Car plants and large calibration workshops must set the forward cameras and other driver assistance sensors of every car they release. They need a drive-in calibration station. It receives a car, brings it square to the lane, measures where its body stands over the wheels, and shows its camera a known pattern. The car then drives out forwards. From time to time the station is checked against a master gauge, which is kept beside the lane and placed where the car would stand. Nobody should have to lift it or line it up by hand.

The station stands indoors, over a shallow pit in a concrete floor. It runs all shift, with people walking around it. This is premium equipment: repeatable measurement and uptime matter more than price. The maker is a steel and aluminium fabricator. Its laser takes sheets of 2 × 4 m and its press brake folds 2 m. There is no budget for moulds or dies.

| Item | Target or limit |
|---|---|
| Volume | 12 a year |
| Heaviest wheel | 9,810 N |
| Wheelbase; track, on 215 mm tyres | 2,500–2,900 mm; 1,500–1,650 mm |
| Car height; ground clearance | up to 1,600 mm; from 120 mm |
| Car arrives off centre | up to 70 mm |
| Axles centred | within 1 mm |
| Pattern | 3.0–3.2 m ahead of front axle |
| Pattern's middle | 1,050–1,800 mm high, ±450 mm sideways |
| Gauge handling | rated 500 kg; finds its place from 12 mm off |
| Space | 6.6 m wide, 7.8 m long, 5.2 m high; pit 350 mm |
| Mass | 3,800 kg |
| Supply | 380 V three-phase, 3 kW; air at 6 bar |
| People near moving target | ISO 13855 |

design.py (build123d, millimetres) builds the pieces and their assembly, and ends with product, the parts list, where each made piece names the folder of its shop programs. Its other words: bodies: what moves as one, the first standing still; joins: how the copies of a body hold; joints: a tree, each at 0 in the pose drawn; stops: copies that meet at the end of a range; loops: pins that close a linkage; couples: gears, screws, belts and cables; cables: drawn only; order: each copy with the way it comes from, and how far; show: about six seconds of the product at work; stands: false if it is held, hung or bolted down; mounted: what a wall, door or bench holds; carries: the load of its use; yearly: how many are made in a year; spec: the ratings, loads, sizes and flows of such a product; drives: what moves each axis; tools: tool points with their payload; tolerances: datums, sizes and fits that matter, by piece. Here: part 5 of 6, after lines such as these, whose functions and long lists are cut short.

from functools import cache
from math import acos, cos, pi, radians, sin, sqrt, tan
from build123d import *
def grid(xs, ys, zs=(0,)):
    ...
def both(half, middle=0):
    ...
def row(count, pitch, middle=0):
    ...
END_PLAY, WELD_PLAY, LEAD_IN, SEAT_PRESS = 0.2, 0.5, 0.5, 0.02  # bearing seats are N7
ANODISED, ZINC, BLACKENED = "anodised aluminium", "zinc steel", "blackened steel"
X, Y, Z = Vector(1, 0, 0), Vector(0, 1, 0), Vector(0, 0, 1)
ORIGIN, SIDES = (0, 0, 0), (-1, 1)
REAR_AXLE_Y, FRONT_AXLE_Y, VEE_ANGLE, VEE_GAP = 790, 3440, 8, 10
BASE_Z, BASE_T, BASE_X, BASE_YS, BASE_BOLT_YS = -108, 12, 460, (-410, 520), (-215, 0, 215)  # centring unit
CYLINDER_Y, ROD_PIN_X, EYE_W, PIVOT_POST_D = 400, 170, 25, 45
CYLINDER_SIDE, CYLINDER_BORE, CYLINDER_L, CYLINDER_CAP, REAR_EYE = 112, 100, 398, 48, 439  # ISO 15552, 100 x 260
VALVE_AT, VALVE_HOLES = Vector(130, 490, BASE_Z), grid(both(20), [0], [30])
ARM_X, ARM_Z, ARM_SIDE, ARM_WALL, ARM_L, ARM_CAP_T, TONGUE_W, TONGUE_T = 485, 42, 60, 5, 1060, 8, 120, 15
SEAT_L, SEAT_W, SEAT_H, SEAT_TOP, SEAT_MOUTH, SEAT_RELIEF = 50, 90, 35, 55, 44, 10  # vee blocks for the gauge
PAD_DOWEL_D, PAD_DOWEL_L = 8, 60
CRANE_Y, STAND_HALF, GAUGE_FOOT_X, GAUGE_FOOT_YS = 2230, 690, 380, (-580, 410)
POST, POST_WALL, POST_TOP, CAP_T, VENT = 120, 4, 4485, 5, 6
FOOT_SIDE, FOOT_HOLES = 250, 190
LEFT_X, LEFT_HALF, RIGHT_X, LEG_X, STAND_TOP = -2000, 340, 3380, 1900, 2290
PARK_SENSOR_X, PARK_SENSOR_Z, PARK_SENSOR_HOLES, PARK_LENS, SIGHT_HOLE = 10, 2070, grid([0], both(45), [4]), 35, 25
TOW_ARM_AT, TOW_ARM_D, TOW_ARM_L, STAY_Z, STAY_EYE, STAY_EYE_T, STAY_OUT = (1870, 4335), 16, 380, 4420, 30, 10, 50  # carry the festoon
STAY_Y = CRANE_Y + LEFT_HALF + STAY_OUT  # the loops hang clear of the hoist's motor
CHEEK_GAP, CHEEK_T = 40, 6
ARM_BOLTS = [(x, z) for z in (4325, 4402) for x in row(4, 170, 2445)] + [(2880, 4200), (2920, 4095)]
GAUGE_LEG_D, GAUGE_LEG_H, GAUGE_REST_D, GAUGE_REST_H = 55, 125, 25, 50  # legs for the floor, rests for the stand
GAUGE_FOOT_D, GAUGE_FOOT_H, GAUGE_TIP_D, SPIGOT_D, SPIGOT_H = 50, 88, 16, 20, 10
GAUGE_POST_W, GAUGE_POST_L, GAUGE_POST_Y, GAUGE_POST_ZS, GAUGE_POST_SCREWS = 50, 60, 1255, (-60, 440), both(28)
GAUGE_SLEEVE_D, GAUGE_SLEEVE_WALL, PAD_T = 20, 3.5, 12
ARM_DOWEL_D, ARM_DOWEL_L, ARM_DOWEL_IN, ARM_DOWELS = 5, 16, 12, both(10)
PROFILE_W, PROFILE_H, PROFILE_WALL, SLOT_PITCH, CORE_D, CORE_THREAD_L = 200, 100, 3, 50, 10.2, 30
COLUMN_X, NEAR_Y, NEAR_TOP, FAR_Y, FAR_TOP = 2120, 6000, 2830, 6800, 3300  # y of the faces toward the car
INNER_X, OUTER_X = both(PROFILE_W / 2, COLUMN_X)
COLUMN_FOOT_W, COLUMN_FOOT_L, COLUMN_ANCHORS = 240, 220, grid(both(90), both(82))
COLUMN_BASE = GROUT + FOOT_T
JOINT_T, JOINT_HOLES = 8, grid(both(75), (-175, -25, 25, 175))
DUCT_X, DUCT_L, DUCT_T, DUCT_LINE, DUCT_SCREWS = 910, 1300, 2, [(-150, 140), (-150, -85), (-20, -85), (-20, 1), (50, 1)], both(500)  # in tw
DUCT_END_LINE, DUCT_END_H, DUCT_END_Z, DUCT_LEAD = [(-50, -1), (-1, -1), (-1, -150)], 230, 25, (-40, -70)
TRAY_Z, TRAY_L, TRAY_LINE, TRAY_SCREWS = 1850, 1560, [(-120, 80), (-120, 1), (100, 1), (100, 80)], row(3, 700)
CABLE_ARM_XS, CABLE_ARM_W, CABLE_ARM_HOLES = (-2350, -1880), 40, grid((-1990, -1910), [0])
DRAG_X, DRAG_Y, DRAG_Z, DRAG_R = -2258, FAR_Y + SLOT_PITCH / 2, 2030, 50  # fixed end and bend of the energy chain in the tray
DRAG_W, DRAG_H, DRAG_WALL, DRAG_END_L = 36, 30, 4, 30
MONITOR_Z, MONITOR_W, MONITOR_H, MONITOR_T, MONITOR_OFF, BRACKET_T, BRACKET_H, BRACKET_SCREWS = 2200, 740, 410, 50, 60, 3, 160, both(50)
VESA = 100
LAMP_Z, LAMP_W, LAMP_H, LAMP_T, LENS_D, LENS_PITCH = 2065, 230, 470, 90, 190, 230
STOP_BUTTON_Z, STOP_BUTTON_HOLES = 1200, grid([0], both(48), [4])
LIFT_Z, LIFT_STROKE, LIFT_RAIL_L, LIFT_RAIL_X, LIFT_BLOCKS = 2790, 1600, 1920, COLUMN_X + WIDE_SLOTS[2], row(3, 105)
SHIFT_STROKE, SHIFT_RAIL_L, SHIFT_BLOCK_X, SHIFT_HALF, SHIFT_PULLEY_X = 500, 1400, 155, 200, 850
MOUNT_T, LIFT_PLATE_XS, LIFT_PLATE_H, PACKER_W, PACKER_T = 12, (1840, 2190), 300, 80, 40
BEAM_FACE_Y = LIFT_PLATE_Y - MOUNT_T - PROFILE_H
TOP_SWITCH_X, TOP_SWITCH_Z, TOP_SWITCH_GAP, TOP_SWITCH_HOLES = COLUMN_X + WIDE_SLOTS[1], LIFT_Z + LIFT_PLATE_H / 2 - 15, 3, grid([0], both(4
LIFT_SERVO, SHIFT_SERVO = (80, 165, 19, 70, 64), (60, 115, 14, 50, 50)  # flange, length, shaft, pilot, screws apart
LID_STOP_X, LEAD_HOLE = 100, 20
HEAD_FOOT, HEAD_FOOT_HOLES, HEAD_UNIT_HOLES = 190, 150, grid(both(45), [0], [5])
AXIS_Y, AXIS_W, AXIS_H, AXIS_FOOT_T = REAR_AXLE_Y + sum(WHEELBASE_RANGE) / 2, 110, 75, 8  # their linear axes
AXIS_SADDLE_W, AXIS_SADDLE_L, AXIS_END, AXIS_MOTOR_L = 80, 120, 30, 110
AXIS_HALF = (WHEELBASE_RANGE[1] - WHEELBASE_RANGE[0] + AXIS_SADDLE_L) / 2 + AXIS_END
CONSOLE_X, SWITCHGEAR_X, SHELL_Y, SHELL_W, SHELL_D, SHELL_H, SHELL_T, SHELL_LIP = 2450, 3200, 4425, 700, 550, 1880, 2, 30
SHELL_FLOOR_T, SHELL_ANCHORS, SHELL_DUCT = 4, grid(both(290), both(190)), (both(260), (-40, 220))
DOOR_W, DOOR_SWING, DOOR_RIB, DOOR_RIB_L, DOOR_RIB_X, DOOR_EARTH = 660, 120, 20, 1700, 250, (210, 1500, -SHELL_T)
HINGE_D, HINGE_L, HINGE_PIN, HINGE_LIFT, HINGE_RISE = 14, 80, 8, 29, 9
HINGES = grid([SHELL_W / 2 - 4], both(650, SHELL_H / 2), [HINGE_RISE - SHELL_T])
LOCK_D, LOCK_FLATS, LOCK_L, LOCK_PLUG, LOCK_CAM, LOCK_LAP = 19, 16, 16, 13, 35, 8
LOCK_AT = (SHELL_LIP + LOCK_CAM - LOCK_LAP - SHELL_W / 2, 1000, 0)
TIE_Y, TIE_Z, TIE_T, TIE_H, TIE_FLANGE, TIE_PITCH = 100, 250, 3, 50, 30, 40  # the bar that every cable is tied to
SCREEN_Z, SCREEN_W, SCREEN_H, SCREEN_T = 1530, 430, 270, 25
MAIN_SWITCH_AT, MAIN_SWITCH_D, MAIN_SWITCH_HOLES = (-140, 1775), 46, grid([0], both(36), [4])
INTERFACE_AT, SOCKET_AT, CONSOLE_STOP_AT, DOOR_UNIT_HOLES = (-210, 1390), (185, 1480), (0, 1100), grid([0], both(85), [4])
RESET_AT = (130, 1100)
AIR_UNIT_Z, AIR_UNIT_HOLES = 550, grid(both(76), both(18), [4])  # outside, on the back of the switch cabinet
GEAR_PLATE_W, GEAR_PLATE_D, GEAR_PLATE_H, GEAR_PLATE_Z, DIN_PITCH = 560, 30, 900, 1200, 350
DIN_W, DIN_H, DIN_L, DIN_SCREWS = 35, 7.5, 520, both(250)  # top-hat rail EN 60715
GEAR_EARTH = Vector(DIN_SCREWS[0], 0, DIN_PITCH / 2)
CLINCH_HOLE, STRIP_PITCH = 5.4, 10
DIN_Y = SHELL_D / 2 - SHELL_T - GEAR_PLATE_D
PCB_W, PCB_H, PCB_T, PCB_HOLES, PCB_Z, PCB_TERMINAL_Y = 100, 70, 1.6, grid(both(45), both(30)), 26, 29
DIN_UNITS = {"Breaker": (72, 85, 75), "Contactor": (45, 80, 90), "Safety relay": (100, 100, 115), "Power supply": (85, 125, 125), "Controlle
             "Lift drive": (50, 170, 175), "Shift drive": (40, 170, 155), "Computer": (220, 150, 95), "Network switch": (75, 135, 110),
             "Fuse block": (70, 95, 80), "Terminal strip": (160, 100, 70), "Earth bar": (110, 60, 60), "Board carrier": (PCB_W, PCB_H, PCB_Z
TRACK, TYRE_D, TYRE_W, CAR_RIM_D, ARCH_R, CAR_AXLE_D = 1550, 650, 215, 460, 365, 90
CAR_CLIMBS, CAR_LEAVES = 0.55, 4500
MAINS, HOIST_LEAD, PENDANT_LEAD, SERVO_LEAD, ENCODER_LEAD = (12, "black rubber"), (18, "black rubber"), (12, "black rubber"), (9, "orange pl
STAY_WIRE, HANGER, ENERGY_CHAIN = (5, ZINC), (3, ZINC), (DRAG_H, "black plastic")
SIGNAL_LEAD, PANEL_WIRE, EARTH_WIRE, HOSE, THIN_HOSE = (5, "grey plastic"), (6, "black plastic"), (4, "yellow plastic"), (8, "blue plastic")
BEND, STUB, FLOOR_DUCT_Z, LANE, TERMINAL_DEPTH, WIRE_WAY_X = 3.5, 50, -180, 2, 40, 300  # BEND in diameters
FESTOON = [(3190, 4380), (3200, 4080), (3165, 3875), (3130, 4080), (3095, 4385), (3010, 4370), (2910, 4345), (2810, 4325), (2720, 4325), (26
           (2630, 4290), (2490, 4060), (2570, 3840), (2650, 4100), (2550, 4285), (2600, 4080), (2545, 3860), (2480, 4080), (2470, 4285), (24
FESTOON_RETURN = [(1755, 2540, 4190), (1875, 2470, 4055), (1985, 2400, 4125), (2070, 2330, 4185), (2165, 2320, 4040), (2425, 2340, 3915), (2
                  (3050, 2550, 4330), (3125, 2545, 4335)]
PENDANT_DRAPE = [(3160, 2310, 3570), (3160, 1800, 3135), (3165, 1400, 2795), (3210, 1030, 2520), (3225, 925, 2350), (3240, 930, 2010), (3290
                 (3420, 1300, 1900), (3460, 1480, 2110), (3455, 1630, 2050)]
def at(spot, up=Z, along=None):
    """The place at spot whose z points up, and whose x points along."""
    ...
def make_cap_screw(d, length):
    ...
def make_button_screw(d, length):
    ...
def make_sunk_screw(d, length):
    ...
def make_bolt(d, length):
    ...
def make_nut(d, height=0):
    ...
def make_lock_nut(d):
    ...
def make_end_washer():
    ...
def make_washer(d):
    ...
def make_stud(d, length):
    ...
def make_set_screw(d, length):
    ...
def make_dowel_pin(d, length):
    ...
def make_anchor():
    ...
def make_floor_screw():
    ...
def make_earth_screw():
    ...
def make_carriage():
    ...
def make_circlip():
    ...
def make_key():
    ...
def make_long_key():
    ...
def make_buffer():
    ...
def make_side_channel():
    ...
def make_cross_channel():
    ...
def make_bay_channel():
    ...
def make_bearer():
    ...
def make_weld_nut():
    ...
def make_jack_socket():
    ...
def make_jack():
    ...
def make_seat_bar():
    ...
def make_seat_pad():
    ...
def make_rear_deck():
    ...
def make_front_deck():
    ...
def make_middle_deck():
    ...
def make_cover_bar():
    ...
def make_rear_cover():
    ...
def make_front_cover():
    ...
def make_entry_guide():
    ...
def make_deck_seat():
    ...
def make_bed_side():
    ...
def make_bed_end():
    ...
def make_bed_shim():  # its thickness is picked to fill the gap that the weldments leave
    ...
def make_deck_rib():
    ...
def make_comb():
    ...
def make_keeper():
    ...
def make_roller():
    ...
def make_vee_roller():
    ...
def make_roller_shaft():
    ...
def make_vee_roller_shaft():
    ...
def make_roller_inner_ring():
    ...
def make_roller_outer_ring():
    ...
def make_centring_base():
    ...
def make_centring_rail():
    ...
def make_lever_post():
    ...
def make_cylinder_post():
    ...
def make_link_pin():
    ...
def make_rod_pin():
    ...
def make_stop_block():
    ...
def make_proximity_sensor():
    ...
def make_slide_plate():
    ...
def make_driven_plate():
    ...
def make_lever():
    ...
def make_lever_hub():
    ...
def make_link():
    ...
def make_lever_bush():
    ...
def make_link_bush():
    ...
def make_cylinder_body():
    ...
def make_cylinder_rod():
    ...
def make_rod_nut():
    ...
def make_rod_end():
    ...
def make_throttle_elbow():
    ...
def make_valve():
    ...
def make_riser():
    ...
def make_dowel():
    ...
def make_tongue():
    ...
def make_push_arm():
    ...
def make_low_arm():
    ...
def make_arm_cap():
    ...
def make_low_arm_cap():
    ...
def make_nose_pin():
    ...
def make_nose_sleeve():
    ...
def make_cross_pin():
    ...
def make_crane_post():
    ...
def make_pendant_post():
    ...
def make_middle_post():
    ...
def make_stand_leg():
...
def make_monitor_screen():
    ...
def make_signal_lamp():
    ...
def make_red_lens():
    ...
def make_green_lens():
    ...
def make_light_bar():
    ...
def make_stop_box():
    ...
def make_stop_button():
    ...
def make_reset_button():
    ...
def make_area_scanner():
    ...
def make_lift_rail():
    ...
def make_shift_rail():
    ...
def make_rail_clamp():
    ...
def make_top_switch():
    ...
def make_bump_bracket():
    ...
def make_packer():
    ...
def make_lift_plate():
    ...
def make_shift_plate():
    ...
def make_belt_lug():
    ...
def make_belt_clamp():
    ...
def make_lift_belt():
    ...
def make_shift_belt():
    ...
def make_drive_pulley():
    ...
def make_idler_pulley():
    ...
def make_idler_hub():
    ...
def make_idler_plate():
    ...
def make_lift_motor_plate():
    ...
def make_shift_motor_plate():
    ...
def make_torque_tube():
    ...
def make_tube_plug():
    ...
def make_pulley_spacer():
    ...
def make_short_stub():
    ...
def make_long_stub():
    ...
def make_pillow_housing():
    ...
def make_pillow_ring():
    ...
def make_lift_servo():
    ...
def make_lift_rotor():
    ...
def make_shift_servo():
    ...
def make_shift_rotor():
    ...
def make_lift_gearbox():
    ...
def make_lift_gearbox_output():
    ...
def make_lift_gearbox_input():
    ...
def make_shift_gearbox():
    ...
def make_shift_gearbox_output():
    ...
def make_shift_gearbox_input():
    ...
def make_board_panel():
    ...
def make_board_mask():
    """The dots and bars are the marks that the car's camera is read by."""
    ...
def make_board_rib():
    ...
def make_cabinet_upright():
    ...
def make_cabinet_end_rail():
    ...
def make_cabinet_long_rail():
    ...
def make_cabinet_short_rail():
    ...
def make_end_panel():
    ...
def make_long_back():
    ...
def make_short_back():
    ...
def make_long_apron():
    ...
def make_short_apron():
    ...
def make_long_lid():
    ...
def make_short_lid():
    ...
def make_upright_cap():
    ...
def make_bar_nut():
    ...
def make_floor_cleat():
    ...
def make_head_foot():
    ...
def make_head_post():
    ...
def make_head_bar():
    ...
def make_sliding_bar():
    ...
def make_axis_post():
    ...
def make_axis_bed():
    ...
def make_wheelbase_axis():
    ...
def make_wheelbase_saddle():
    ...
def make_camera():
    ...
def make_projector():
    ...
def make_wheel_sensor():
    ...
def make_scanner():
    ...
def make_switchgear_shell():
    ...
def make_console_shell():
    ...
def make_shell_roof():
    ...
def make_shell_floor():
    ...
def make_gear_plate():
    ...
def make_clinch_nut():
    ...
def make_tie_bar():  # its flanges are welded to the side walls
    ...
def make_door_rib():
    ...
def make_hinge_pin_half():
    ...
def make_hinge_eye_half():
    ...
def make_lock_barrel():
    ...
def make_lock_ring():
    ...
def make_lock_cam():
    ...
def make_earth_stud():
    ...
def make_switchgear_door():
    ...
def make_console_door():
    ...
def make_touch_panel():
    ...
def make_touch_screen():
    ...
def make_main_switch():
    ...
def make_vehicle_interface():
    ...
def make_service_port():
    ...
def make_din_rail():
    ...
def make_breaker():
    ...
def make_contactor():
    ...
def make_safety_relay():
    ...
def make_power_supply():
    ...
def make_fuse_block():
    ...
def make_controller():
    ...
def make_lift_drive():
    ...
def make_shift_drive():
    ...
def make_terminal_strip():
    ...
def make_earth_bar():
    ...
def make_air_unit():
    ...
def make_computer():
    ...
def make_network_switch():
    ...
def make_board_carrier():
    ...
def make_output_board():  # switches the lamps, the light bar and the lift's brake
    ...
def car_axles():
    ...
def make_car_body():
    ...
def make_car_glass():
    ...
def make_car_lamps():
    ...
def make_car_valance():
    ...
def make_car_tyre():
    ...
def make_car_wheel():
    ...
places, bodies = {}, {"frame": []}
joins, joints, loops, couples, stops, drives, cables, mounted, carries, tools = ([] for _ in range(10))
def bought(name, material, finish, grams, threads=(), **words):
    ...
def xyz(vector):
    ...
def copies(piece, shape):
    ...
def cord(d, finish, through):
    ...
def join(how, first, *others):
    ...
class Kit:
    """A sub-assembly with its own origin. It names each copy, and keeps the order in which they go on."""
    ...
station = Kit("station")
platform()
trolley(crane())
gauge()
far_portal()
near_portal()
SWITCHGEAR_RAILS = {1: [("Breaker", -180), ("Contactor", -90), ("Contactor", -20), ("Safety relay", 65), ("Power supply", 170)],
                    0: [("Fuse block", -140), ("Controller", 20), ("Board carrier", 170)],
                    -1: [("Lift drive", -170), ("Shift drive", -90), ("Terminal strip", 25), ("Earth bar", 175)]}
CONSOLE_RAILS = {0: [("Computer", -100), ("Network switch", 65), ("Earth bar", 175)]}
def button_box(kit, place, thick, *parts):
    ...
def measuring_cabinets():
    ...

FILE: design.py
def control_cabinet(name, x, rails):
    """Gives its door, which is hung last."""
    kit = Kit(f"{name} housing".lower(), Pos(x, SHELL_Y))
    front = at((0, -SHELL_D / 2 - SHELL_T, 0), -Y)
    shell, mount = kit.put(f"{name} shell", Pos(0, 0, SHELL_H / 2)), kit.sub(f"{name} gear plate with nuts".lower(), Pos(0, DIN_Y, GEAR_PLATE_Z))
    gear_plate = mount.put("Gear plate")
    join("press", gear_plate, *mount.screw("Clinch nut", [*grid(DIN_SCREWS, [SHELL_T], [level * DIN_PITCH for level in rails]), GEAR_EARTH + Y * SHELL_T], Y))
    kit.fit(mount, -Y, SHELL_D)
    for piece in (gear_plate, kit.put("Tie bar", Pos(0, TIE_Y, TIE_Z), -Z), kit.put("Shell roof", Pos(0, 0, SHELL_H - SHELL_FLOOR_T)),
                  *kit.put_all("Hinge pin half", [front * Pos(spot) for spot in HINGES], -Y), kit.put("Shell floor", way=-Z)):
        join("weld", piece, shell)
    station.fit(kit)
    station.anchor("Floor screw", [kit.spot((dx, dy, SHELL_FLOOR_T)) for dx, dy, _ in SHELL_ANCHORS], kit.names[-1], path=[[0, 0, 100], [0, -SHELL_D, 0]])
    for level, units in rails.items():
        row_kit = kit.sub(f"{name} rail {level + 2}".lower(), at((0, DIN_Y, GEAR_PLATE_Z + level * DIN_PITCH), -Y))
        rail = row_kit.put("DIN rail")
        for unit in row_kit.step([row_kit.lay(piece, Pos(dx, 0)) for piece, dx in units], Z, 20):
            join("snap", unit, rail)
        for dx in (dx for piece, dx in units if piece == "Board carrier"):
            row_kit.put("Output board", Pos(dx, 0, PCB_Z))
            row_kit.screw("Cap screw M3x6", [(dx + u, v, PCB_Z + PCB_T) for u, v, _ in PCB_HOLES])
        station.fit(row_kit, -Y, SHELL_D)
        station.screw("Button screw M4x6", [row_kit.spot((dx, 0, 1)) for dx in DIN_SCREWS], -Y, travel=SHELL_D)
    station.screw("Earth screw", [mount.spot(GEAR_EARTH)], -Y, travel=SHELL_D)

    body, cam = f"{name} door".lower(), f"{name} lock".lower()
    leaf = kit.sub(f"{body} with fittings", front, body)
    sheet = leaf.put(f"{name} door", Pos(0, SHELL_H / 2, -SHELL_T))
    for piece in (*leaf.put_all("Door rib", [at((dx, SHELL_H / 2, -SHELL_T - DOOR_RIB / 2), Y) for dx in both(DOOR_RIB_X)], -Z),
                  *leaf.put_all("Hinge eye half", [Pos(spot) for spot in HINGES]), leaf.put("Earth stud", at(DOOR_EARTH, -Z), -Z)):
        join("weld", piece, sheet)
    barrel = leaf.put("Lock barrel", at(LOCK_AT, Z, -X))
    leaf.put("Lock ring", at(LOCK_AT, Z, -X), -Z)
    plug = leaf.put("Lock cam", at(LOCK_AT, Z, -X), -Z, body=cam)
    leaf.joint(body, "hinge", "frame", body, HINGES[0], Y, range=[0, DOOR_SWING], after={cam: 90}, lifts_off=True, holds_by="hand")
    leaf.joint(cam, "hinge", body, cam, LOCK_AT, Z, range=[0, 90], holds_by=[barrel, plug])
    stops.append({"joint": body, "at": DOOR_SWING, "between": [f"{half}-{len(places[half])}" for half in ("Hinge eye half", "Hinge pin half")]})
    return leaf


def controls():
    console, switchgear = control_cabinet("Console", CONSOLE_X, CONSOLE_RAILS), control_cabinet("Switchgear", SWITCHGEAR_X, SWITCHGEAR_RAILS)
    wall = CONSOLE_X - SHELL_W / 2
    station.unit([("Touch panel", None), ("Touch screen", None)], at((wall, SHELL_Y, SCREEN_Z), -X, -Y), -X)
    station.step([station.lay("Cap screw M4x10", at(spot, X)) for spot in grid([wall + SHELL_T], both(VESA / 2, SHELL_Y), both(VESA / 2, SCREEN_Z))], path=[[80, 0, 0], [0, -SHELL_D, 0]])
    air = at((SWITCHGEAR_X, SHELL_Y + SHELL_D / 2, AIR_UNIT_Z), Y, -X)
    station.put("Air unit", air, Y)
    station.screw("Cap screw M4x12", [(air * Pos(hole)).position for hole in AIR_UNIT_HOLES], Y, travel=150)
    station.screw("Lock nut M4", [(air * Pos(x, y, -SHELL_T)).position for x, y, _ in AIR_UNIT_HOLES], -Y, travel=SHELL_D)
    button_box(console, Pos(CONSOLE_STOP_AT), SHELL_T, "Stop box", "Stop button")
    button_box(console, Pos(RESET_AT), SHELL_T, "Reset button")
    for leaf, piece, spot, holes in ((console, "Vehicle interface", INTERFACE_AT, DOOR_UNIT_HOLES), (console, "Service port", SOCKET_AT, DOOR_UNIT_HOLES),
                                     (switchgear, "Main switch", MAIN_SWITCH_AT, MAIN_SWITCH_HOLES)):
        leaf.put(piece, Pos(spot))
        leaf.screw("Cap screw M4x12", [Vector(spot) + hole for hole in holes])
        leaf.screw("Lock nut M4", [Vector(spot) + (x, y, -SHELL_T) for x, y, _ in holes], -Z)
    for leaf in (console, switchgear):
        station.fit(leaf, path=[[0, 0, HINGE_LIFT + 2], [LOCK_LAP + WELD_PLAY, 0, 0], [0, -300, 0]])


measuring_cabinets()
controls()


# ---- The car that is being calibrated
CAR = "saloon car, the workpiece"


def car():
    parts = [station.lay(piece, Location(), "car") for piece in ("Car body", "Car glass", "Car lamps", "Car valance")]
    for hub in (at((s * TRACK / 2, y, z), X * s) for s in SIDES for y, z in car_axles()):
        parts += [station.lay("Car tyre", hub * Pos(0, 0, -TYRE_W / 2), "car"), station.lay("Car wheel", hub * Pos(0, 0, 20), "car")]
    station.step(parts, path=[[0, 0, 60], [0, -CAR_LEAVES, 0]])
    station.joint("car", "turn-slide", "frame", "car", (0, *car_axles()[0]), -Y, about=[1, 0, 0], range={"slide": [0, CAR_LEAVES], "turn": [0, CAR_CLIMBS]},
                  after={"car.turn": CAR_CLIMBS}, loose=True)


car()


# ---- Cables and hoses; their ties and plugs are left out
def run(kind, corners, body="frame"):
    """Points along straight runs with rounded corners."""
    corners = [Vector(corner) for corner in corners]
    ways = [(b - a).normalized() for a, b in zip(corners, corners[1:])]
    points = [(corners[0], ways[0])]
    for corner, onward, a, b in zip(corners[1:], corners[2:], ways, ways[1:]):
        back = min(BEND * kind[0] * tan(radians(a.get_angle(b)) / 2), (corner - points[-1][0]).length - 0.2, (onward - corner).length - 0.2)
        points += [(corner - a * back, a), (corner + b * back, b)] * (back > 0.5)
    return [[body, xyz(point), xyz(way)] for point, way in [*points, (corners[-1], ways[-1])]]


def cable(kind, corners, *more, body="frame"):
    cord(*kind, sum(more, run(kind, corners, body)))


def on(piece, *points, copy=0):
    """Points given in a piece's own frame."""
    return [(places[piece][copy] * Pos(Vector(point))).position for point in points]


def terminal(piece, side=-1, x=0, copy=0):
    """On the underside or the top of a unit on a rail, and a stub's length away."""
    y, depth = DIN_UNITS[piece][1] / 2, PCB_Z + 2 * PCB_T if piece == "Board carrier" else TERMINAL_DEPTH
    return on(piece, (x, side * y, depth), (x, side * (y + STUB), depth), copy=copy)


def air_port(x, z):
    return on("Air unit", (x, -30, z), (x, -30 - STUB, z))


def safety_terminal():
    return terminal("Terminal strip", x=next(strip_places))


floor_lanes, strip_places = iter(range(100)), iter(row(DIN_UNITS["Terminal strip"][0] // STRIP_PITCH, STRIP_PITCH))


def ducted(source, target):
    """From a terminal past the tie bar, through the cabinet's floor and along the sunk ducts; target runs from the load to where it goes down."""
    lane, start, end = next(floor_lanes), Vector(source[-1]), Vector(target[-1])
    middle = min((CONSOLE_X, SWITCHGEAR_X), key=lambda x: abs(x - start.X))
    x, y, z, fall = middle + 4 * LANE * lane - 236, SHELL_Y + TIE_Y - 10, FLOOR_DUCT_Z - LANE * lane, SHELL_Y + lane - 25
    along = [(end.X, y, z)] * (abs(end.Y - y) > STUB)
    return [*source, *grid([start.X], [fall], (start.Z, TIE_Z + 8 * STUB)), *grid([x], [y], (TIE_Z + 2 * STUB, z)), *along, (end.X, end.Y, z), *target[::-1]]


def piped(x, target):
    """From a port of the air unit down into the sunk ducts, outside the cabinets."""
    source, end, z = air_port(x, 50), Vector(target[-1]), FLOOR_DUCT_Z - LANE * next(floor_lanes)
    start = source[-1]
    return [*source, *grid((start.X, end.X), [start.Y], [z]), (end.X, end.Y, z), *target[::-1]]


def panel_wire(a, b, middle=SWITCHGEAR_X, kind=PANEL_WIRE):
    side = middle + WIRE_WAY_X * (1 if a[-1].X + b[-1].X > 2 * middle else -1)
    cable(kind, [*a, *[(side, end[-1].Y, end[-1].Z) for end in (a, b) if abs(a[-1].Z - b[-1].Z) > STUB], *b[::-1]])

def cabinet_wiring():
    def to_floor(end):
        x, tied = end[-1].X, SHELL_Y + TIE_Y - 10
        middle = min((CONSOLE_X, SWITCHGEAR_X), key=lambda v: abs(v - x))
        return [*end, *grid([x], [SHELL_Y - STUB], (end[-1].Z, TIE_Z + 8 * STUB)), *grid([0.8 * x + 0.2 * middle], [tied], (TIE_Z + 2 * STUB, FLOOR_DUCT_Z))]

    def behind(piece, x=0, depth=0, copy=0):
        return on(piece, (x, 0, -depth), (x, 0, -2.4 * STUB), copy=copy)

    def earth_bar(x, copy=1):
        """From its top, and up past the tallest unit on its rail."""
        return on("Earth bar", *grid([x], (DIN_UNITS["Earth bar"][1] / 2, DIN_UNITS["Lift drive"][1] / 2 + STUB), [TERMINAL_DEPTH]), copy=copy)

    def hinge_side(name, z):
        return Vector((CONSOLE_X if name == "console" else SWITCHGEAR_X) + WIRE_WAY_X, SHELL_Y - 2.4 * STUB, z)

    def from_door(kind, name, start, onward):
        """Along the door, then down a slack length beside the hinges."""
        x, (_, y, z) = hinge_side(name, 0).X - STUB, start[-1]
        cable(kind, [*start, (x, y, z), (x, y, z - 2 * STUB)], run(kind, onward), body=f"{name} door")

    def into(name, z, end):
        side = hinge_side(name, z)
        return [side, (side.X, end[-1].Y - 2 * STUB, z), (side.X, end[-1].Y - 2 * STUB, end[-1].Z), end[-1] - Y * 2 * STUB, *end[::-1]]

    from_door(MAINS, "switchgear", behind("Main switch", 12, 70), to_floor([hinge_side("switchgear", 1300)]))
    from_door(MAINS, "switchgear", behind("Main switch", -12, 70), into("switchgear", 1330, terminal("Breaker", 1)))
    inlet = on("Air unit", (-65, 0, 50), (-65 - STUB, 0, 50))
    cable(HOSE, [*inlet, (inlet[-1].X, inlet[-1].Y, FLOOR_DUCT_Z)])
    for x, source in ((10, terminal("Controller", x=54)), (30, safety_terminal()), (50, safety_terminal())):  # clamp valve, dump valves, pressure switch
        cable(SIGNAL_LEAD, ducted(source, air_port(x, 20)))
    earths = [on("Earth screw", (0, 0, 4), (0, 0, STUB), copy=copy) for copy in range(4)]  # crane, portal, console, switch cabinet
    cable(EARTH_WIRE, to_floor(terminal("Earth bar", x=45, copy=1)))
    for x, target in ((27, [*earths[0], earths[0][-1] + Y * STUB]), (9, [*earths[1], earths[1][-1] + Y * STUB]), (-9, to_floor(terminal("Earth bar", x=45))[:-1])):
        cable(EARTH_WIRE, ducted(terminal("Earth bar", x=x, copy=1), target))
    for copy, (name, middle) in enumerate((("console", CONSOLE_X), ("switchgear", SWITCHGEAR_X))):
        from_door(EARTH_WIRE, name, on("Earth stud", (0, 0, 18), (0, 0, STUB), copy=copy), into(name, 1080, terminal("Earth bar", 1, 45, copy)))
        panel_wire(earths[2 + copy], earth_bar(9, copy), middle, EARTH_WIRE)
    for x, load in ((27, ("Power supply", -1, 9)), (-27, ("Lift drive", 1, 0)), (-45, ("Shift drive", 1, 16))):
        panel_wire(earth_bar(x), terminal(*load), kind=EARTH_WIRE)
    for a, b in [(("Breaker", -1, 18), ("Contactor", -1, -9)), (("Breaker", -1, -18), ("Power supply", -1, 27)), (("Contactor", 1, -9), ("Contactor", 1, -9, 1)),
                 (("Contactor", -1, -18, 1), ("Lift drive", 1, -9)), (("Contactor", -1, 0, 1), ("Shift drive", 1, -9)), (("Safety relay", 1, -18), ("Contactor", 1, 9, 1)),
                 (("Safety relay", 1, 0), ("Contactor", 1, 9)), (("Power supply", 1, -27), ("Fuse block", 1, -27)), (("Fuse block", 1, -9), ("Safety relay", 1, 18)),
                 (("Fuse block", 1, 9), ("Controller", 1, 0)), (("Fuse block", 1, 27), ("Board carrier", 1, -28)), (("Controller", 1, 54), ("Board carrier", 1, 25)),
                 (("Controller", -1, -54), ("Lift drive", 1, 9)), (("Lift drive", 1, 20), ("Shift drive", 1, 9)), (("Controller", 1, 27), ("Safety relay", -1, 0)),
                 (("Safety relay", -1, -36), ("Lift drive", 1, -20)), (("Safety relay", -1, -18), ("Shift drive", 1, 0)), (("Board carrier", -1, 30), ("Safety relay", 1, 36)),
                 (("Safety relay", -1, 18), ("Terminal strip", 1, -35)), (("Safety relay", -1, 36), ("Terminal strip", 1, 35))]:  # the last two are looms
        panel_wire(terminal(*a), terminal(*b))
    panel_wire(terminal("Computer", 1, 90), terminal("Network switch", 1), CONSOLE_X, SIGNAL_LEAD)
    cable(SIGNAL_LEAD, [*terminal("Computer", 1, -72), *behind("Touch panel")[::-1]])
    for piece, x, z in (("Vehicle interface", -36, 960), ("Service port", 36, 1020)):
        from_door(SIGNAL_LEAD, "console", behind(piece), into("console", z, terminal("Computer", 1, x)))
    for kind, source, target in ((PANEL_WIRE, ("Fuse block", -1, -27), terminal("Computer", x=90)), (PANEL_WIRE, ("Fuse block", -1, -9), terminal("Network switch", x=22)),
                                 (SIGNAL_LEAD, ("Controller", -1, 45), terminal("Network switch", x=30))):
        cable(kind, ducted(terminal(*source), to_floor(target)[:-1]))
    for piece, z in (("Stop box", 700), ("Reset button", 720)):
        from_door(SIGNAL_LEAD, "console", behind(piece, copy=-1), ducted(safety_terminal(), to_floor([hinge_side("console", z)])[:-1])[::-1])


def platform_wiring():
    edge, torque_off = BASE_YS[1] + 13 - VALVE_AT.Y, safety_terminal()
    for n in (0, 1):
        cable(HOSE, piped(10 + 20 * n, on("Valve", (0, 18, 15), (0, edge, 15), copy=n)))
        encoder = grid([35], (CYLINDER_SIDE / 2, edge + VALVE_AT.Y - CYLINDER_Y), [-CYLINDER_CAP / 2])
        cable(SIGNAL_LEAD, ducted(terminal("Controller", x=-42 - 6 * n), on("Cylinder body", *encoder, copy=n)))
        for k, x in enumerate(both(60)):
            cable(SIGNAL_LEAD, ducted(terminal("Controller", x=9 * n + 4 * k), on("Valve", (x, 14, 15), (x, edge, 15), copy=n)))
        for port, outlet in enumerate(([(0, -9, 30), (0, -9, 72)], [(0, 9, 30), (0, 9, 72), (-300, 9, 72)])):
            cable(HOSE, on("Valve", *outlet, copy=n) + on("Throttle elbow", (26 + STUB, 0, 20), (26, 0, 20), copy=2 * n + port))
        for end in (2 * n, 2 * n + 1):
            cable(SIGNAL_LEAD, ducted(terminal("Controller", x=-9 * (end + 1)), on("Proximity sensor", (0, 0, -35), copy=end)))
        lid_stop = on("Stop box", ORIGIN, (0, 0, -STUB), (-LID_STOP_X - 2.5 * STUB, 0, -STUB), copy=2 + n)
        cable(SIGNAL_LEAD, ducted(safety_terminal(), lid_stop))
        cable(SIGNAL_LEAD, ducted(safety_terminal(), on("Wheel sensor", (-35, 0, 20), (-HEAD_FOOT / 2 - 15, 0, 20), copy=n)))
        for kind, source, x in ((PANEL_WIRE, terminal("Fuse block", x=20 + 9 * n), -15), (SIGNAL_LEAD, torque_off, 0), (SIGNAL_LEAD, terminal("Controller", x=33 + 6 * n), 15)):
            cable(kind, ducted(source, on("Wheelbase axis", *grid([x], [AXIS_HALF + AXIS_MOTOR_L + out for out in (0, STUB)], [35]), copy=n)))
    for n, body in enumerate(("left head", "right head", "frame", "frame")):
        source = terminal("Network switch", x=15 * n - 30)
        if body == "frame":
            cable(SIGNAL_LEAD, ducted(source, on("Projector", ORIGIN, copy=n)))
        else:  # up to the middle of the axis, and on over a hanging loop
            rise = on("Wheelbase axis", *[(SIDES[n] * x, 0, z) for x, z in ((110, -300), (110, 0), (AXIS_W / 2 + 3, 0))], copy=n)
            cable(SIGNAL_LEAD, ducted(source, rise), run(SIGNAL_LEAD, on("Projector", (-190, 0, -STUB), (-190, 0, 20), (-35, 0, 20), copy=n), body))
        for k, s in enumerate(SIDES):
            link = on("Projector", (-35, 10 * s, 40), (-35 - STUB, 10 * s, 40), copy=n) + on("Camera", (-35 - STUB, 0, 40), (-35, 0, 40), copy=2 * n + k)
            cable(SIGNAL_LEAD, link, body=body)


def portal_wiring():
    def plug(axis, servo, back):
        side, length = servo[:2]
        return on(f"{axis} servo", *grid([0], [side / 2 + 18, side / 2 + 18 + STUB], [back - length]))

    def down_column(x, z, face=NEAR_Y):
        return [*grid([x], [face + PROFILE_H + 4], (z, COLUMN_BASE + STUB)), (x, face + (PROFILE_H + COLUMN_FOOT_L) / 2 + 10, COLUMN_BASE + STUB)]

    rise, moving, clear, top = FAR_Y + 90, DRAG_Y - 2 * DRAG_R, CABLE_ARM_XS[0] + CABLE_ARM_W / 2, LIFT_Z + PROFILE_W / 2 + JOINT_T + 5
    bend_z, arch_z = DRAG_Z - DRAG_END_L, DRAG_Z + 3 * STUB

    def down_tray(x, y=rise):
        """Out of the tray's lower end and down the back of the column."""
        low, back, hidden = TRAY_Z - TRAY_L / 2, FAR_Y + PROFILE_H + 7, -2 * OUTER_X - x
        return [(x, y, low - 10), (x, back, low - STUB - 10), (hidden, back, low - 3 * STUB), (hidden, back, 3 * STUB), (hidden, back + 70, STUB)]

    def to_lift_beam(kind, route, source, x, onward):
        """Up the tray, through the energy chain, and along the cable arm."""
        cable(kind, route(source, [*grid([x], [DRAG_Y], (bend_z, arch_z)), (x, rise, arch_z), *down_tray(x)]),
              run(kind, [(x, moving, bend_z + LIFT_STROKE / 2), *grid((x, onward[0][0]), [moving], [top + 30]), *onward], "lift beam"))

    cable(ENERGY_CHAIN, grid([DRAG_X], [DRAG_Y], (DRAG_Z, bend_z)),
          run(ENERGY_CHAIN, grid([DRAG_X], [moving], (bend_z + LIFT_STROKE / 2, LIFT_Z + PROFILE_W / 2 - DRAG_END_L)), "lift beam"))
    for k, (kind, back) in enumerate(((SERVO_LEAD, 55), (ENCODER_LEAD, 15))):
        ends, x, y = plug("Lift", LIFT_SERVO, back), -OUTER_X - 28 - 11 * k, BEAM_FACE_Y + 10 + 28 * k
        cable(kind, ducted(terminal("Lift drive", x=18 * k - 9), [*ends, (x - 34, rise, FAR_TOP - 250), *down_tray(x - 34)]))
        ends, turn = plug("Shift", SHIFT_SERVO, back), SHIFT_PULLEY_X - 150
        to_lift_beam(kind, ducted, terminal("Shift drive", x=18 * k - 9), x, [(clear, y, top), (turn, y, top), (turn, y, ends[1].Z), *ends[::-1]])
    brake = [end + X * 7 for end in plug("Lift", LIFT_SERVO, 55)]
    cable(SIGNAL_LEAD, ducted(safety_terminal(), [*brake, (-OUTER_X - 68, rise - 10, FAR_TOP - 250), *down_tray(-OUTER_X - 68, rise - 10)]))
    port_y, past, beside, beam_back = FAR_Y - 30, CABLE_ARM_XS[0] - 5, -OUTER_X + 14, BEAM_FACE_Y + PROFILE_H + 4
    to_lift_beam(THIN_HOSE, piped, 50, -OUTER_X - 49, [(past, BEAM_FACE_Y + STUB, top + 30), *grid((past, beside), [BEAM_FACE_Y + STUB], [LIFT_Z]),
                                                       *grid((beside, -LIFT_RAIL_X - 37), [port_y], [LIFT_Z])])
    half = [(LIFT_RAIL_X - 37, port_y), (LIFT_PLATE_XS[0], port_y), (LIFT_PLATE_XS[0] - 2 * STUB, beam_back)]
    cable(THIN_HOSE, [(x, y, LIFT_Z) for x, y in half + [(-x, y) for x, y in half[::-1]]], body="lift beam")
    for n, s in enumerate(SIDES):
        lead = on("Area scanner", (0, -70, 60), (0, -70 - STUB, 60), copy=n)
        down = down_column(COLUMN_X + s * (PROFILE_W / 2 - 10), lead[-1].Z, (FAR_Y, NEAR_Y)[n])  # behind the column, out of the scanner's field
        cable(SIGNAL_LEAD, ducted(safety_terminal(), [*lead, (lead[-1].X, *down[0][1:]), *down]))
        over, x = TOP_SWITCH_Z + 3 * STUB, s * (TOP_SWITCH_X - 15)
        cable(SIGNAL_LEAD, ducted(safety_terminal(), [*grid([x], [FAR_Y - 12], (TOP_SWITCH_Z + 15, over)), *grid([s * (OUTER_X + 12)], (FAR_Y - 12, FAR_Y + PROFILE_H + 20), [over]),
                                                      *down_column(s * (OUTER_X - 15), over - STUB, FAR_Y)]))
        x = s * (LIFT_RAIL_X - 25)
        cable(SIGNAL_LEAD, ducted(safety_terminal(), [*grid([x], [NEAR_Y + PROFILE_H + 25], (STOP_BUTTON_Z - 36, STOP_BUTTON_Z - 80)), *down_column(x, STOP_BUTTON_Z - 150)]))
    behind = NEAR_Y + PROFILE_H + 4
    for k, source in enumerate((terminal("Computer"), terminal("Fuse block", x=9))):
        z = MONITOR_Z - 120 - 20 * k
        cable(SIGNAL_LEAD, ducted(source, [*grid([10 - INNER_X], (NEAR_Y - MONITOR_OFF, behind + 6), [z]), *down_column(8 * k - INNER_X - STUB, z)]))
    for k in (0, 1):
        z = LAMP_Z + LENS_PITCH * (k - 0.5)
        cable(SIGNAL_LEAD, ducted(terminal("Board carrier", x=20 * k - 30), [*grid([OUTER_X + 30], (NEAR_Y, behind + 6), [z]), *down_column(OUTER_X - 20 - 8 * k, z)]))
    trough, z = grid((DUCT_X - DUCT_L - STUB, OUTER_X + STUB), [NEAR_Y + DUCT_LEAD[0]], [NEAR_TOP + DUCT_LEAD[1]]), NEAR_TOP - PROFILE_W - 20
    cable(SIGNAL_LEAD, ducted(terminal("Board carrier", x=10), [*grid([trough[0][0]], (NEAR_Y + 35, trough[0][1]), [z]), *trough, (OUTER_X + STUB, behind, trough[0][2]),
                                                                *down_column(INNER_X + STUB, trough[0][2])]))


def crane_wiring():
    foot = FOOT_SIDE / 2 + 25
    for n, y in enumerate(both(STAND_HALF, CRANE_Y)):
        x, face = LEG_X + PARK_SENSOR_X + 18, y - POST / 2
        cable(SIGNAL_LEAD, ducted(terminal("Controller", x=18 + 9 * n), [*grid([x], [face - 30], (PARK_SENSOR_Z - 36, PARK_SENSOR_Z - 90)),
                                                                         *grid([x], [face - 4], (PARK_SENSOR_Z - 200, STUB)), (x, y - foot, STUB)]))
    post, lead_z = CRANE_Y + STAND_HALF, FESTOON[0][1]
    back = post + POST / 2 + 10
    riser = [*grid([RIGHT_X - foot], (post - foot, back), [lead_z]), *grid([RIGHT_X], [back], (lead_z, 6 * STUB)), (RIGHT_X, post + foot, 2 * STUB)]
    coils = [["frame", [x, STAY_Y + 20 * round(sin(k * pi / 2)), z]] for k, (x, z) in enumerate(FESTOON)]  # 5.4 m for a span of 4.9 m
    towed = [["trolley", list(point)] for point in ((TOW_ARM_AT[0], STAY_Y, TOW_ARM_AT[1] - (TOW_ARM_D + HOIST_LEAD[0]) / 2 - 1), *FESTOON_RETURN)]
    entry = run(HOIST_LEAD, on("Hoist motor", (0, 112, -260), (0, 112, -240)), "trolley")
    for kind, source in ((HOIST_LEAD, terminal("Contactor", x=14, copy=1)), (EARTH_WIRE, terminal("Earth bar", x=-27, copy=1))):  # the lead and its earth core
        cord(*kind, run(HOIST_LEAD, ducted(source, riser)) + coils + towed + entry)
    cable(SIGNAL_LEAD, on("Proximity sensor", (0, 0, -35), (0, 0, -35 - STUB), copy=-1) + on("Hoist motor", (-30, 130 + STUB, -160), (-30, 130, -160)), body="trolley")
    cable(STAY_WIRE, grid((LEFT_X + POST / 2 + STAY_EYE, RIGHT_X - POST / 2 - STAY_EYE), [STAY_Y], [STAY_Z - STAY_WIRE[0] / 2]))
    for x, z in FESTOON[::4]:
        cable(HANGER, grid([x], [STAY_Y], (STAY_Z, z)))
    cable(HANGER, [(ARM_BOLTS[0][0], CRANE_Y + CHEEK_GAP + 2, ARM_BOLTS[0][1] - 6), FESTOON_RETURN[4]], body="trolley")
    cable(PENDANT_LEAD, on("Hoist motor", (50, 110, -170), (125, 110, -170), (125, 180, 190)) + on("Travel motor", (0, -92 - STUB, 105), (0, -92, 105)), body="trolley")
    cable(PENDANT_LEAD, on("Hoist motor", (-50, 110, -200), (-110, 110, -200), (-110, -100, -190), (-30, -330, -170)), [["frame", list(point)] for point in PENDANT_DRAPE],
          run(PENDANT_LEAD, on("Pendant", (0, 140 + STUB, 30), (0, 140, 30))), body="trolley")


cabinet_wiring()
platform_wiring()
portal_wiring()
crane_wiring()
TYRE_STROKE = (TRACK - TYRE_W - ARM_SIDE) / 2 - ARM_X
GAUGE_DROP = STAND_TOP + GAUGE_REST_H - PAD_T - GAUGE_FOOT_H - SEAT_TOP + (SEAT_MOUTH - GAUGE_TIP_D) / 2
TO_GAUGE = CRANE_Y - GAUGE_POST_Y - REAR_AXLE_Y


if __name__ == "__main__":
    assembly = Compound(children=[
        *copies("End washer", make_end_washer()),  # End washer
        *copies("Anchor", make_anchor()),  # Anchor
        *copies("Floor screw", make_floor_screw()),  # Floor screw
        *copies("Earth screw", make_earth_screw()),  # Earth screw
        *copies("Carriage", make_carriage()),  # Carriage
        *copies("Circlip", make_circlip()),  # Circlip
        *copies("Key", make_key()),  # Key
        *copies("Long key", make_long_key()),  # Long key
        *copies("Buffer", make_buffer()),  # Buffer
        *copies("Side channel", make_side_channel()),  # Side channel
        *copies("Cross channel", make_cross_channel()),  # Cross channel
        *copies("Bay channel", make_bay_channel()),  # Bay channel
        *copies("Bearer", make_bearer()),  # Bearer
        *copies("Weld nut", make_weld_nut()),  # Weld nut
        *copies("Jack socket", make_jack_socket()),  # Jack socket
        *copies("Jack", make_jack()),  # Jack
        *copies("Seat bar", make_seat_bar()),  # Seat bar
        *copies("Seat pad", make_seat_pad()),  # Seat pad
        *copies("Rear deck", make_rear_deck()),  # Rear deck
        *copies("Front deck", make_front_deck()),  # Front deck
        *copies("Middle deck", make_middle_deck()),  # Middle deck
        *copies("Cover bar", make_cover_bar()),  # Cover bar
        *copies("Rear cover", make_rear_cover()),  # Rear cover
        *copies("Front cover", make_front_cover()),  # Front cover
        *copies("Entry guide", make_entry_guide()),  # Entry guide
        *copies("Deck seat", make_deck_seat()),  # Deck seat
        *copies("Bed side", make_bed_side()),  # Bed side
        *copies("Bed end", make_bed_end()),  # Bed end
        *copies("Bed shim", make_bed_shim()),  # Bed shim
        *copies("Deck rib", make_deck_rib()),  # Deck rib
        *copies("Comb", make_comb()),  # Comb
        *copies("Keeper", make_keeper()),  # Keeper
        *copies("Roller", make_roller()),  # Roller
        *copies("Vee roller", make_vee_roller()),  # Vee roller
        *copies("Roller shaft", make_roller_shaft()),  # Roller shaft
        *copies("Vee roller shaft", make_vee_roller_shaft()),  # Vee roller shaft
        *copies("Roller inner ring", make_roller_inner_ring()),  # Roller inner ring
        *copies("Roller outer ring", make_roller_outer_ring()),  # Roller outer ring
        *copies("Centring base", make_centring_base()),  # Centring base
        *copies("Centring rail", make_centring_rail()),  # Centring rail
        *copies("Lever post", make_lever_post()),  # Lever post
        *copies("Cylinder post", make_cylinder_post()),  # Cylinder post
        *copies("Link pin", make_link_pin()),  # Link pin
        *copies("Rod pin", make_rod_pin()),  # Rod pin
        *copies("Stop block", make_stop_block()),  # Stop block
        *copies("Proximity sensor", make_proximity_sensor()),  # Proximity sensor
        *copies("Slide plate", make_slide_plate()),  # Slide plate
        *copies("Driven plate", make_driven_plate()),  # Driven plate
        *copies("Lever", make_lever()),  # Lever
        *copies("Lever hub", make_lever_hub()),  # Lever hub
        *copies("Link", make_link()),  # Link
        *copies("Lever bush", make_lever_bush()),  # Lever bush
        *copies("Link bush", make_link_bush()),  # Link bush
        *copies("Cylinder body", make_cylinder_body()),  # Cylinder body
        *copies("Cylinder rod", make_cylinder_rod()),  # Cylinder rod
        *copies("Rod nut", make_rod_nut()),  # Rod nut
        *copies("Rod end", make_rod_end()),  # Rod end
        *copies("Throttle elbow", make_throttle_elbow()),  # Throttle elbow
        *copies("Valve", make_valve()),  # Valve
        *copies("Riser", make_riser()),  # Riser
        *copies("Dowel", make_dowel()),  # Dowel
        *copies("Tongue", make_tongue()),  # Tongue
        *copies("Push arm", make_push_arm()),  # Push arm
        *copies("Low arm", make_low_arm()),  # Low arm
        *copies("Arm cap", make_arm_cap()),  # Arm cap
        *copies("Low arm cap", make_low_arm_cap()),  # Low arm cap
        *copies("Nose pin", make_nose_pin()),  # Nose pin
        *copies("Nose sleeve", make_nose_sleeve()),  # Nose sleeve
        *copies("Cross pin", make_cross_pin()),  # Cross pin
        *copies("Crane post", make_crane_post()),  # Crane post
        *copies("Pendant post", make_pendant_post()),  # Pendant post
        *copies("Middle post", make_middle_post()),  # Middle post
        *copies("Stand leg", make_stand_leg()),  # Stand leg
        *copies("Short tie", make_short_tie()),  # Short tie
        *copies("Long tie", make_long_tie()),  # Long tie
        *copies("Sight tie", make_sight_tie()),  # Sight tie
        *copies("Stand rail", make_stand_rail()),  # Stand rail
        *copies("Post foot", make_post_foot()),  # Post foot
        *copies("Post cap", make_post_cap()),  # Post cap
        *copies("Saddle", make_saddle()),  # Saddle
        *copies("Kerb plate", make_kerb_plate()),  # Kerb plate
        *copies("Stay eye", make_stay_eye()),  # Stay eye
        *copies("Top flange", make_top_flange()),  # Top flange
        *copies("Bottom flange", make_bottom_flange()),  # Bottom flange
        *copies("Runway web", make_runway_web()),  # Runway web
        *copies("Runway stop", make_runway_stop()),  # Runway stop
        *copies("Lane flag", make_lane_flag()),  # Lane flag
        *copies("Park sensor", make_park_sensor()),  # Park sensor
        *copies("Pendant", make_pendant()),  # Pendant
        *copies("Plain wheel", make_plain_wheel()),  # Plain wheel
        *copies("Geared wheel", make_geared_wheel()),  # Geared wheel
        *copies("Pinion", make_pinion()),  # Pinion
        *copies("Tow plate", make_tow_plate()),  # Tow plate
        *copies("Trolley plate", make_trolley_plate()),  # Trolley plate
        *copies("Trolley drive plate", make_trolley_drive_plate()),  # Trolley drive plate
        *copies("Drop lug", make_drop_lug()),  # Drop lug
        *copies("Wheel axle", make_wheel_axle()),  # Wheel axle
        *copies("Wheel inner ring", make_wheel_inner_ring()),  # Wheel inner ring
        *copies("Wheel outer ring", make_wheel_outer_ring()),  # Wheel outer ring
        *copies("Travel motor", make_travel_motor()),  # Travel motor
        *copies("Travel motor shaft", make_travel_motor_shaft()),  # Travel motor shaft
        *copies("Arm cheek", make_arm_cheek()),  # Arm cheek
        *copies("Chain guide", make_chain_guide()),  # Chain guide
        *copies("Tow arm", make_tow_arm()),  # Tow arm
        *copies("Outer spacer", make_outer_spacer()),  # Outer spacer
        *copies("Inner spacer", make_inner_spacer()),  # Inner spacer
        *copies("Arm sleeve", make_arm_sleeve()),  # Arm sleeve
        *copies("Sheave", make_sheave()),  # Sheave
        *copies("Sheave bush", make_sheave_bush()),  # Sheave bush
        *copies("Hoist body", make_hoist_body()),  # Hoist body
        *copies("Load wheel", make_load_wheel()),  # Load wheel
        *copies("Hoist input", make_hoist_input()),  # Hoist input
        *copies("Hoist motor", make_hoist_motor()),  # Hoist motor
        *copies("Hoist rotor", make_hoist_rotor()),  # Hoist rotor
        *copies("Chain bag", make_chain_bag()),  # Chain bag
        *copies("Hook", make_hook()),  # Hook
        *copies("Sling", make_sling()),  # Sling
        *copies("Eye bolt", make_eye_bolt()),  # Eye bolt
        *copies("Gauge side rail", make_gauge_side_rail()),  # Gauge side rail
        *copies("Nut plate", make_nut_plate()),  # Nut plate
        *copies("Foot pad", make_foot_pad()),  # Foot pad
        *copies("Gauge rear rail", make_gauge_rear_rail()),  # Gauge rear rail
        *copies("Gauge front rail", make_gauge_front_rail()),  # Gauge front rail
        *copies("Gauge cross rail", make_gauge_cross_rail()),  # Gauge cross rail
        *copies("Gauge front cross rail", make_gauge_front_cross_rail()),  # Gauge front cross rail
        *copies("Gauge sleeve", make_gauge_sleeve()),  # Gauge sleeve
        *copies("Gauge leg", make_gauge_leg()),  # Gauge leg
        *copies("Gauge rest", make_gauge_rest()),  # Gauge rest
        *copies("Gauge foot", make_gauge_foot()),  # Gauge foot
        *copies("Gauge post", make_gauge_post()),  # Gauge post
        *copies("Gauge arm", make_gauge_arm()),  # Gauge arm
        *copies("Arch plate", make_arch_plate()),  # Arch plate
        *copies("Gauge laser", make_gauge_laser()),  # Gauge laser
        *copies("Near column", make_near_column()),  # Near column
        *copies("Far column", make_far_column()),  # Far column
        *copies("Near beam", make_near_beam()),  # Near beam
        *copies("Cross beam", make_cross_beam()),  # Cross beam
        *copies("Lift beam", make_lift_beam()),  # Lift beam
        *copies("Knee brace", make_knee_brace()),  # Knee brace
        *copies("Long brace", make_long_brace()),  # Long brace
        *copies("Profile cap", make_profile_cap()),  # Profile cap
        *copies("Slot nut", make_slot_nut()),  # Slot nut
        *copies("Lift strip", make_lift_strip()),  # Lift strip
        *copies("Shift strip", make_shift_strip()),  # Shift strip
        *copies("Column foot", make_column_foot()),  # Column foot
        *copies("Head plate", make_head_plate()),  # Head plate
        *copies("Left head plate", make_left_head_plate()),  # Left head plate
        *copies("Joint plate", make_joint_plate()),  # Joint plate
        *copies("Brace plate", make_brace_plate()),  # Brace plate
        *copies("Cable duct", make_cable_duct()),  # Cable duct
        *copies("Duct end", make_duct_end()),  # Duct end
        *copies("Cable tray", make_cable_tray()),  # Cable tray
        *copies("Cable arm", make_cable_arm()),  # Cable arm
        *copies("Fixed chain end", make_fixed_chain_end()),  # Fixed chain end
        *copies("Moving chain end", make_moving_chain_end()),  # Moving chain end
        *copies("Pulley guard", make_pulley_guard()),  # Pulley guard
        *copies("Idler hood", make_idler_hood()),  # Idler hood
        *copies("Shift hood", make_shift_hood()),  # Shift hood
        *copies("Monitor bracket", make_monitor_bracket()),  # Monitor bracket
        *copies("Monitor", make_monitor()),  # Monitor
        *copies("Monitor screen", make_monitor_screen()),  # Monitor screen
        *copies("Signal lamp", make_signal_lamp()),  # Signal lamp
        *copies("Red lens", make_red_lens()),  # Red lens
        *copies("Green lens", make_green_lens()),  # Green lens
        *copies("Light bar", make_light_bar()),  # Light bar
        *copies("Stop box", make_stop_box()),  # Stop box
        *copies("Stop button", make_stop_button()),  # Stop button
        *copies("Reset button", make_reset_button()),  # Reset button
        *copies("Area scanner", make_area_scanner()),  # Area scanner
        *copies("Lift rail", make_lift_rail()),  # Lift rail
        *copies("Shift rail", make_shift_rail()),  # Shift rail
        *copies("Rail clamp", make_rail_clamp()),  # Rail clamp
        *copies("Top switch", make_top_switch()),  # Top switch
        *copies("Bump bracket", make_bump_bracket()),  # Bump bracket
        *copies("Packer", make_packer()),  # Packer
        *copies("Lift plate", make_lift_plate()),  # Lift plate
        *copies("Shift plate", make_shift_plate()),  # Shift plate
        *copies("Belt lug", make_belt_lug()),  # Belt lug
        *copies("Belt clamp", make_belt_clamp()),  # Belt clamp
        *copies("Lift belt", make_lift_belt()),  # Lift belt
        *copies("Shift belt", make_shift_belt()),  # Shift belt
        *copies("Drive pulley", make_drive_pulley()),  # Drive pulley
        *copies("Idler pulley", make_idler_pulley()),  # Idler pulley
        *copies("Idler hub", make_idler_hub()),  # Idler hub
        *copies("Idler plate", make_idler_plate()),  # Idler plate
        *copies("Lift motor plate", make_lift_motor_plate()),  # Lift motor plate
        *copies("Shift motor plate", make_shift_motor_plate()),  # Shift motor plate
        *copies("Torque tube", make_torque_tube()),  # Torque tube
        *copies("Tube plug", make_tube_plug()),  # Tube plug
        *copies("Pulley spacer", make_pulley_spacer()),  # Pulley spacer
        *copies("Short stub", make_short_stub()),  # Short stub
        *copies("Long stub", make_long_stub()),  # Long stub
        *copies("Pillow housing", make_pillow_housing()),  # Pillow housing
        *copies("Pillow ring", make_pillow_ring()),  # Pillow ring
        *copies("Lift servo", make_lift_servo()),  # Lift servo
        *copies("Lift rotor", make_lift_rotor()),  # Lift rotor
        *copies("Shift servo", make_shift_servo()),  # Shift servo
        *copies("Shift rotor", make_shift_rotor()),  # Shift rotor
        *copies("Lift gearbox", make_lift_gearbox()),  # Lift gearbox

        *copies("Lift gearbox output", make_lift_gearbox_output()),  # Lift gearbox output
        *copies("Lift gearbox input", make_lift_gearbox_input()),  # Lift gearbox input
        *copies("Shift gearbox", make_shift_gearbox()),  # Shift gearbox
        *copies("Shift gearbox output", make_shift_gearbox_output()),  # Shift gearbox output
        *copies("Shift gearbox input", make_shift_gearbox_input()),  # Shift gearbox input
        *copies("Board panel", make_board_panel()),  # Board panel
        *copies("Board mask", make_board_mask()),  # Board mask
        *copies("Board rib", make_board_rib()),  # Board rib
        *copies("Cabinet upright", make_cabinet_upright()),  # Cabinet upright
        *copies("Cabinet end rail", make_cabinet_end_rail()),  # Cabinet end rail
        *copies("Cabinet long rail", make_cabinet_long_rail()),  # Cabinet long rail
        *copies("Cabinet short rail", make_cabinet_short_rail()),  # Cabinet short rail
        *copies("End panel", make_end_panel()),  # End panel
        *copies("Long back", make_long_back()),  # Long back
        *copies("Short back", make_short_back()),  # Short back
        *copies("Long apron", make_long_apron()),  # Long apron
        *copies("Short apron", make_short_apron()),  # Short apron
        *copies("Long lid", make_long_lid()),  # Long lid
        *copies("Short lid", make_short_lid()),  # Short lid
        *copies("Upright cap", make_upright_cap()),  # Upright cap
        *copies("Bar nut", make_bar_nut()),  # Bar nut
        *copies("Floor cleat", make_floor_cleat()),  # Floor cleat
        *copies("Head foot", make_head_foot()),  # Head foot
        *copies("Head post", make_head_post()),  # Head post
        *copies("Head bar", make_head_bar()),  # Head bar
        *copies("Sliding bar", make_sliding_bar()),  # Sliding bar
        *copies("Axis post", make_axis_post()),  # Axis post
        *copies("Axis bed", make_axis_bed()),  # Axis bed
        *copies("Wheelbase axis", make_wheelbase_axis()),  # Wheelbase axis
        *copies("Wheelbase saddle", make_wheelbase_saddle()),  # Wheelbase saddle
        *copies("Camera", make_camera()),  # Camera
        *copies("Projector", make_projector()),  # Projector
        *copies("Wheel sensor", make_wheel_sensor()),  # Wheel sensor
        *copies("Scanner", make_scanner()),  # Scanner
        *copies("Switchgear shell", make_switchgear_shell()),  # Switchgear shell
        *copies("Console shell", make_console_shell()),  # Console shell
        *copies("Shell roof", make_shell_roof()),  # Shell roof
        *copies("Shell floor", make_shell_floor()),  # Shell floor
        *copies("Gear plate", make_gear_plate()),  # Gear plate
        *copies("Clinch nut", make_clinch_nut()),  # Clinch nut
        *copies("Tie bar", make_tie_bar()),  # Tie bar
        *copies("Door rib", make_door_rib()),  # Door rib
        *copies("Hinge pin half", make_hinge_pin_half()),  # Hinge pin half
        *copies("Hinge eye half", make_hinge_eye_half()),  # Hinge eye half
        *copies("Lock barrel", make_lock_barrel()),  # Lock barrel
        *copies("Lock ring", make_lock_ring()),  # Lock ring
        *copies("Lock cam", make_lock_cam()),  # Lock cam
        *copies("Earth stud", make_earth_stud()),  # Earth stud
        *copies("Switchgear door", make_switchgear_door()),  # Switchgear door
        *copies("Console door", make_console_door()),  # Console door
        *copies("Touch panel", make_touch_panel()),  # Touch panel
        *copies("Touch screen", make_touch_screen()),  # Touch screen
        *copies("Main switch", make_main_switch()),  # Main switch
        *copies("Vehicle interface", make_vehicle_interface()),  # Vehicle interface
        *copies("Service port", make_service_port()),  # Service port
        *copies("DIN rail", make_din_rail()),  # DIN rail
        *copies("Breaker", make_breaker()),  # Breaker
        *copies("Contactor", make_contactor()),  # Contactor
        *copies("Safety relay", make_safety_relay()),  # Safety relay
        *copies("Power supply", make_power_supply()),  # Power supply
        *copies("Fuse block", make_fuse_block()),  # Fuse block
        *copies("Controller", make_controller()),  # Controller
        *copies("Lift drive", make_lift_drive()),  # Lift drive
        *copies("Shift drive", make_shift_drive()),  # Shift drive
        *copies("Terminal strip", make_terminal_strip()),  # Terminal strip
        *copies("Earth bar", make_earth_bar()),  # Earth bar
        *copies("Air unit", make_air_unit()),  # Air unit
        *copies("Computer", make_computer()),  # Computer
        *copies("Network switch", make_network_switch()),  # Network switch
        *copies("Board carrier", make_board_carrier()),  # Board carrier
        *copies("Output board", make_output_board()),  # Output board
        *copies("Car body", make_car_body()),  # Car body
        *copies("Car glass", make_car_glass()),  # Car glass
        *copies("Car lamps", make_car_lamps()),  # Car lamps
        *copies("Car valance", make_car_valance()),  # Car valance
        *copies("Car tyre", make_car_tyre()),  # Car tyre
        *copies("Car wheel", make_car_wheel()),  # Car wheel
        *copies("Bolt M10x35", make_bolt(10, 35)),  # Bolt M10x35
        *copies("Bolt M12x25", make_bolt(12, 25)),  # Bolt M12x25
        *copies("Bolt M12x45", make_bolt(12, 45)),  # Bolt M12x45
        *copies("Bolt M12x70", make_bolt(12, 70)),  # Bolt M12x70
        *copies("Bolt M20x200", make_bolt(20, 200)),  # Bolt M20x200
        *copies("Button screw M4x6", make_button_screw(4, 6)),  # Button screw M4x6
        *copies("Button screw M5x12", make_button_screw(5, 12)),  # Button screw M5x12
        *copies("Button screw M6x10", make_button_screw(6, 10)),  # Button screw M6x10
        *copies("Button screw M6x16", make_button_screw(6, 16)),  # Button screw M6x16
        *copies("Cap screw M3x6", make_cap_screw(3, 6)),  # Cap screw M3x6
        *copies("Cap screw M4x10", make_cap_screw(4, 10)),  # Cap screw M4x10
        *copies("Cap screw M4x12", make_cap_screw(4, 12)),  # Cap screw M4x12
        *copies("Cap screw M4x35", make_cap_screw(4, 35)),  # Cap screw M4x35
        *copies("Cap screw M5x12", make_cap_screw(5, 12)),  # Cap screw M5x12
        *copies("Cap screw M5x16", make_cap_screw(5, 16)),  # Cap screw M5x16
        *copies("Cap screw M5x20", make_cap_screw(5, 20)),  # Cap screw M5x20
        *copies("Cap screw M6x16", make_cap_screw(6, 16)),  # Cap screw M6x16
        *copies("Cap screw M6x20", make_cap_screw(6, 20)),  # Cap screw M6x20
        *copies("Cap screw M6x25", make_cap_screw(6, 25)),  # Cap screw M6x25
        *copies("Cap screw M6x60", make_cap_screw(6, 60)),  # Cap screw M6x60
        *copies("Cap screw M6x110", make_cap_screw(6, 110)),  # Cap screw M6x110
        *copies("Cap screw M8x14", make_cap_screw(8, 14)),  # Cap screw M8x14
        *copies("Cap screw M8x16", make_cap_screw(8, 16)),  # Cap screw M8x16
        *copies("Cap screw M8x20", make_cap_screw(8, 20)),  # Cap screw M8x20
        *copies("Cap screw M8x25", make_cap_screw(8, 25)),  # Cap screw M8x25
        *copies("Cap screw M8x65", make_cap_screw(8, 65)),  # Cap screw M8x65
        *copies("Cap screw M10x25", make_cap_screw(10, 25)),  # Cap screw M10x25
        *copies("Cap screw M12x45", make_cap_screw(12, 45)),  # Cap screw M12x45
        *copies("Cap screw M12x120", make_cap_screw(12, 120)),  # Cap screw M12x120
        *copies("Dowel 5x16", make_dowel_pin(ARM_DOWEL_D, ARM_DOWEL_L)),  # Dowel 5x16
        *copies("Dowel 8x60", make_dowel_pin(PAD_DOWEL_D, PAD_DOWEL_L)),  # Dowel 8x60
        *copies("Lock nut M4", make_lock_nut(4)),  # Lock nut M4
        *copies("Lock nut M8", make_lock_nut(8)),  # Lock nut M8
        *copies("Lock nut M10", make_lock_nut(10)),  # Lock nut M10
        *copies("Lock nut M12", make_lock_nut(12)),  # Lock nut M12
        *copies("Lock nut M20", make_lock_nut(20)),  # Lock nut M20
        *copies("Nut M8", make_nut(8)),  # Nut M8
        *copies("Nut M10", make_nut(10)),  # Nut M10
        *copies("Nut M16", make_nut(16)),  # Nut M16
        *copies("Set screw M6x10", make_set_screw(6, 10)),  # Set screw M6x10
        *copies("Stud M10x60", make_stud(10, 60)),  # Stud M10x60
        *copies("Sunk screw M5x12", make_sunk_screw(5, 12)),  # Sunk screw M5x12
        *copies("Sunk screw M6x25", make_sunk_screw(6, 25)),  # Sunk screw M6x25
        *copies("Sunk screw M6x45", make_sunk_screw(6, 45)),  # Sunk screw M6x45
        *copies("Sunk screw M8x50", make_sunk_screw(8, 50)),  # Sunk screw M8x50
        *copies("Sunk screw M10x60", make_sunk_screw(10, 60)),  # Sunk screw M10x60
        *copies("Sunk screw M10x100", make_sunk_screw(10, 100)),  # Sunk screw M10x100
        *copies("Sunk screw M12x40", make_sunk_screw(12, 40)),  # Sunk screw M12x40
        *copies("Washer M8", make_washer(8)),  # Washer M8
    ])

product = {
    "name": "Drive-in calibration station for driver assistance sensors",
    "yearly": 12,
    "pieces": {
        "End washer": bought("large or penny washer M5, 25 x 1.5", "steel", ZINC, 6),
        "Anchor": bought("concrete screw anchor 16 x 130, flanged hexagon head", "steel", ZINC, 245, hosted=True),
        "Floor screw": bought("concrete screw anchor 8 x 70, flanged hexagon head", "steel", ZINC, 33, hosted=True),
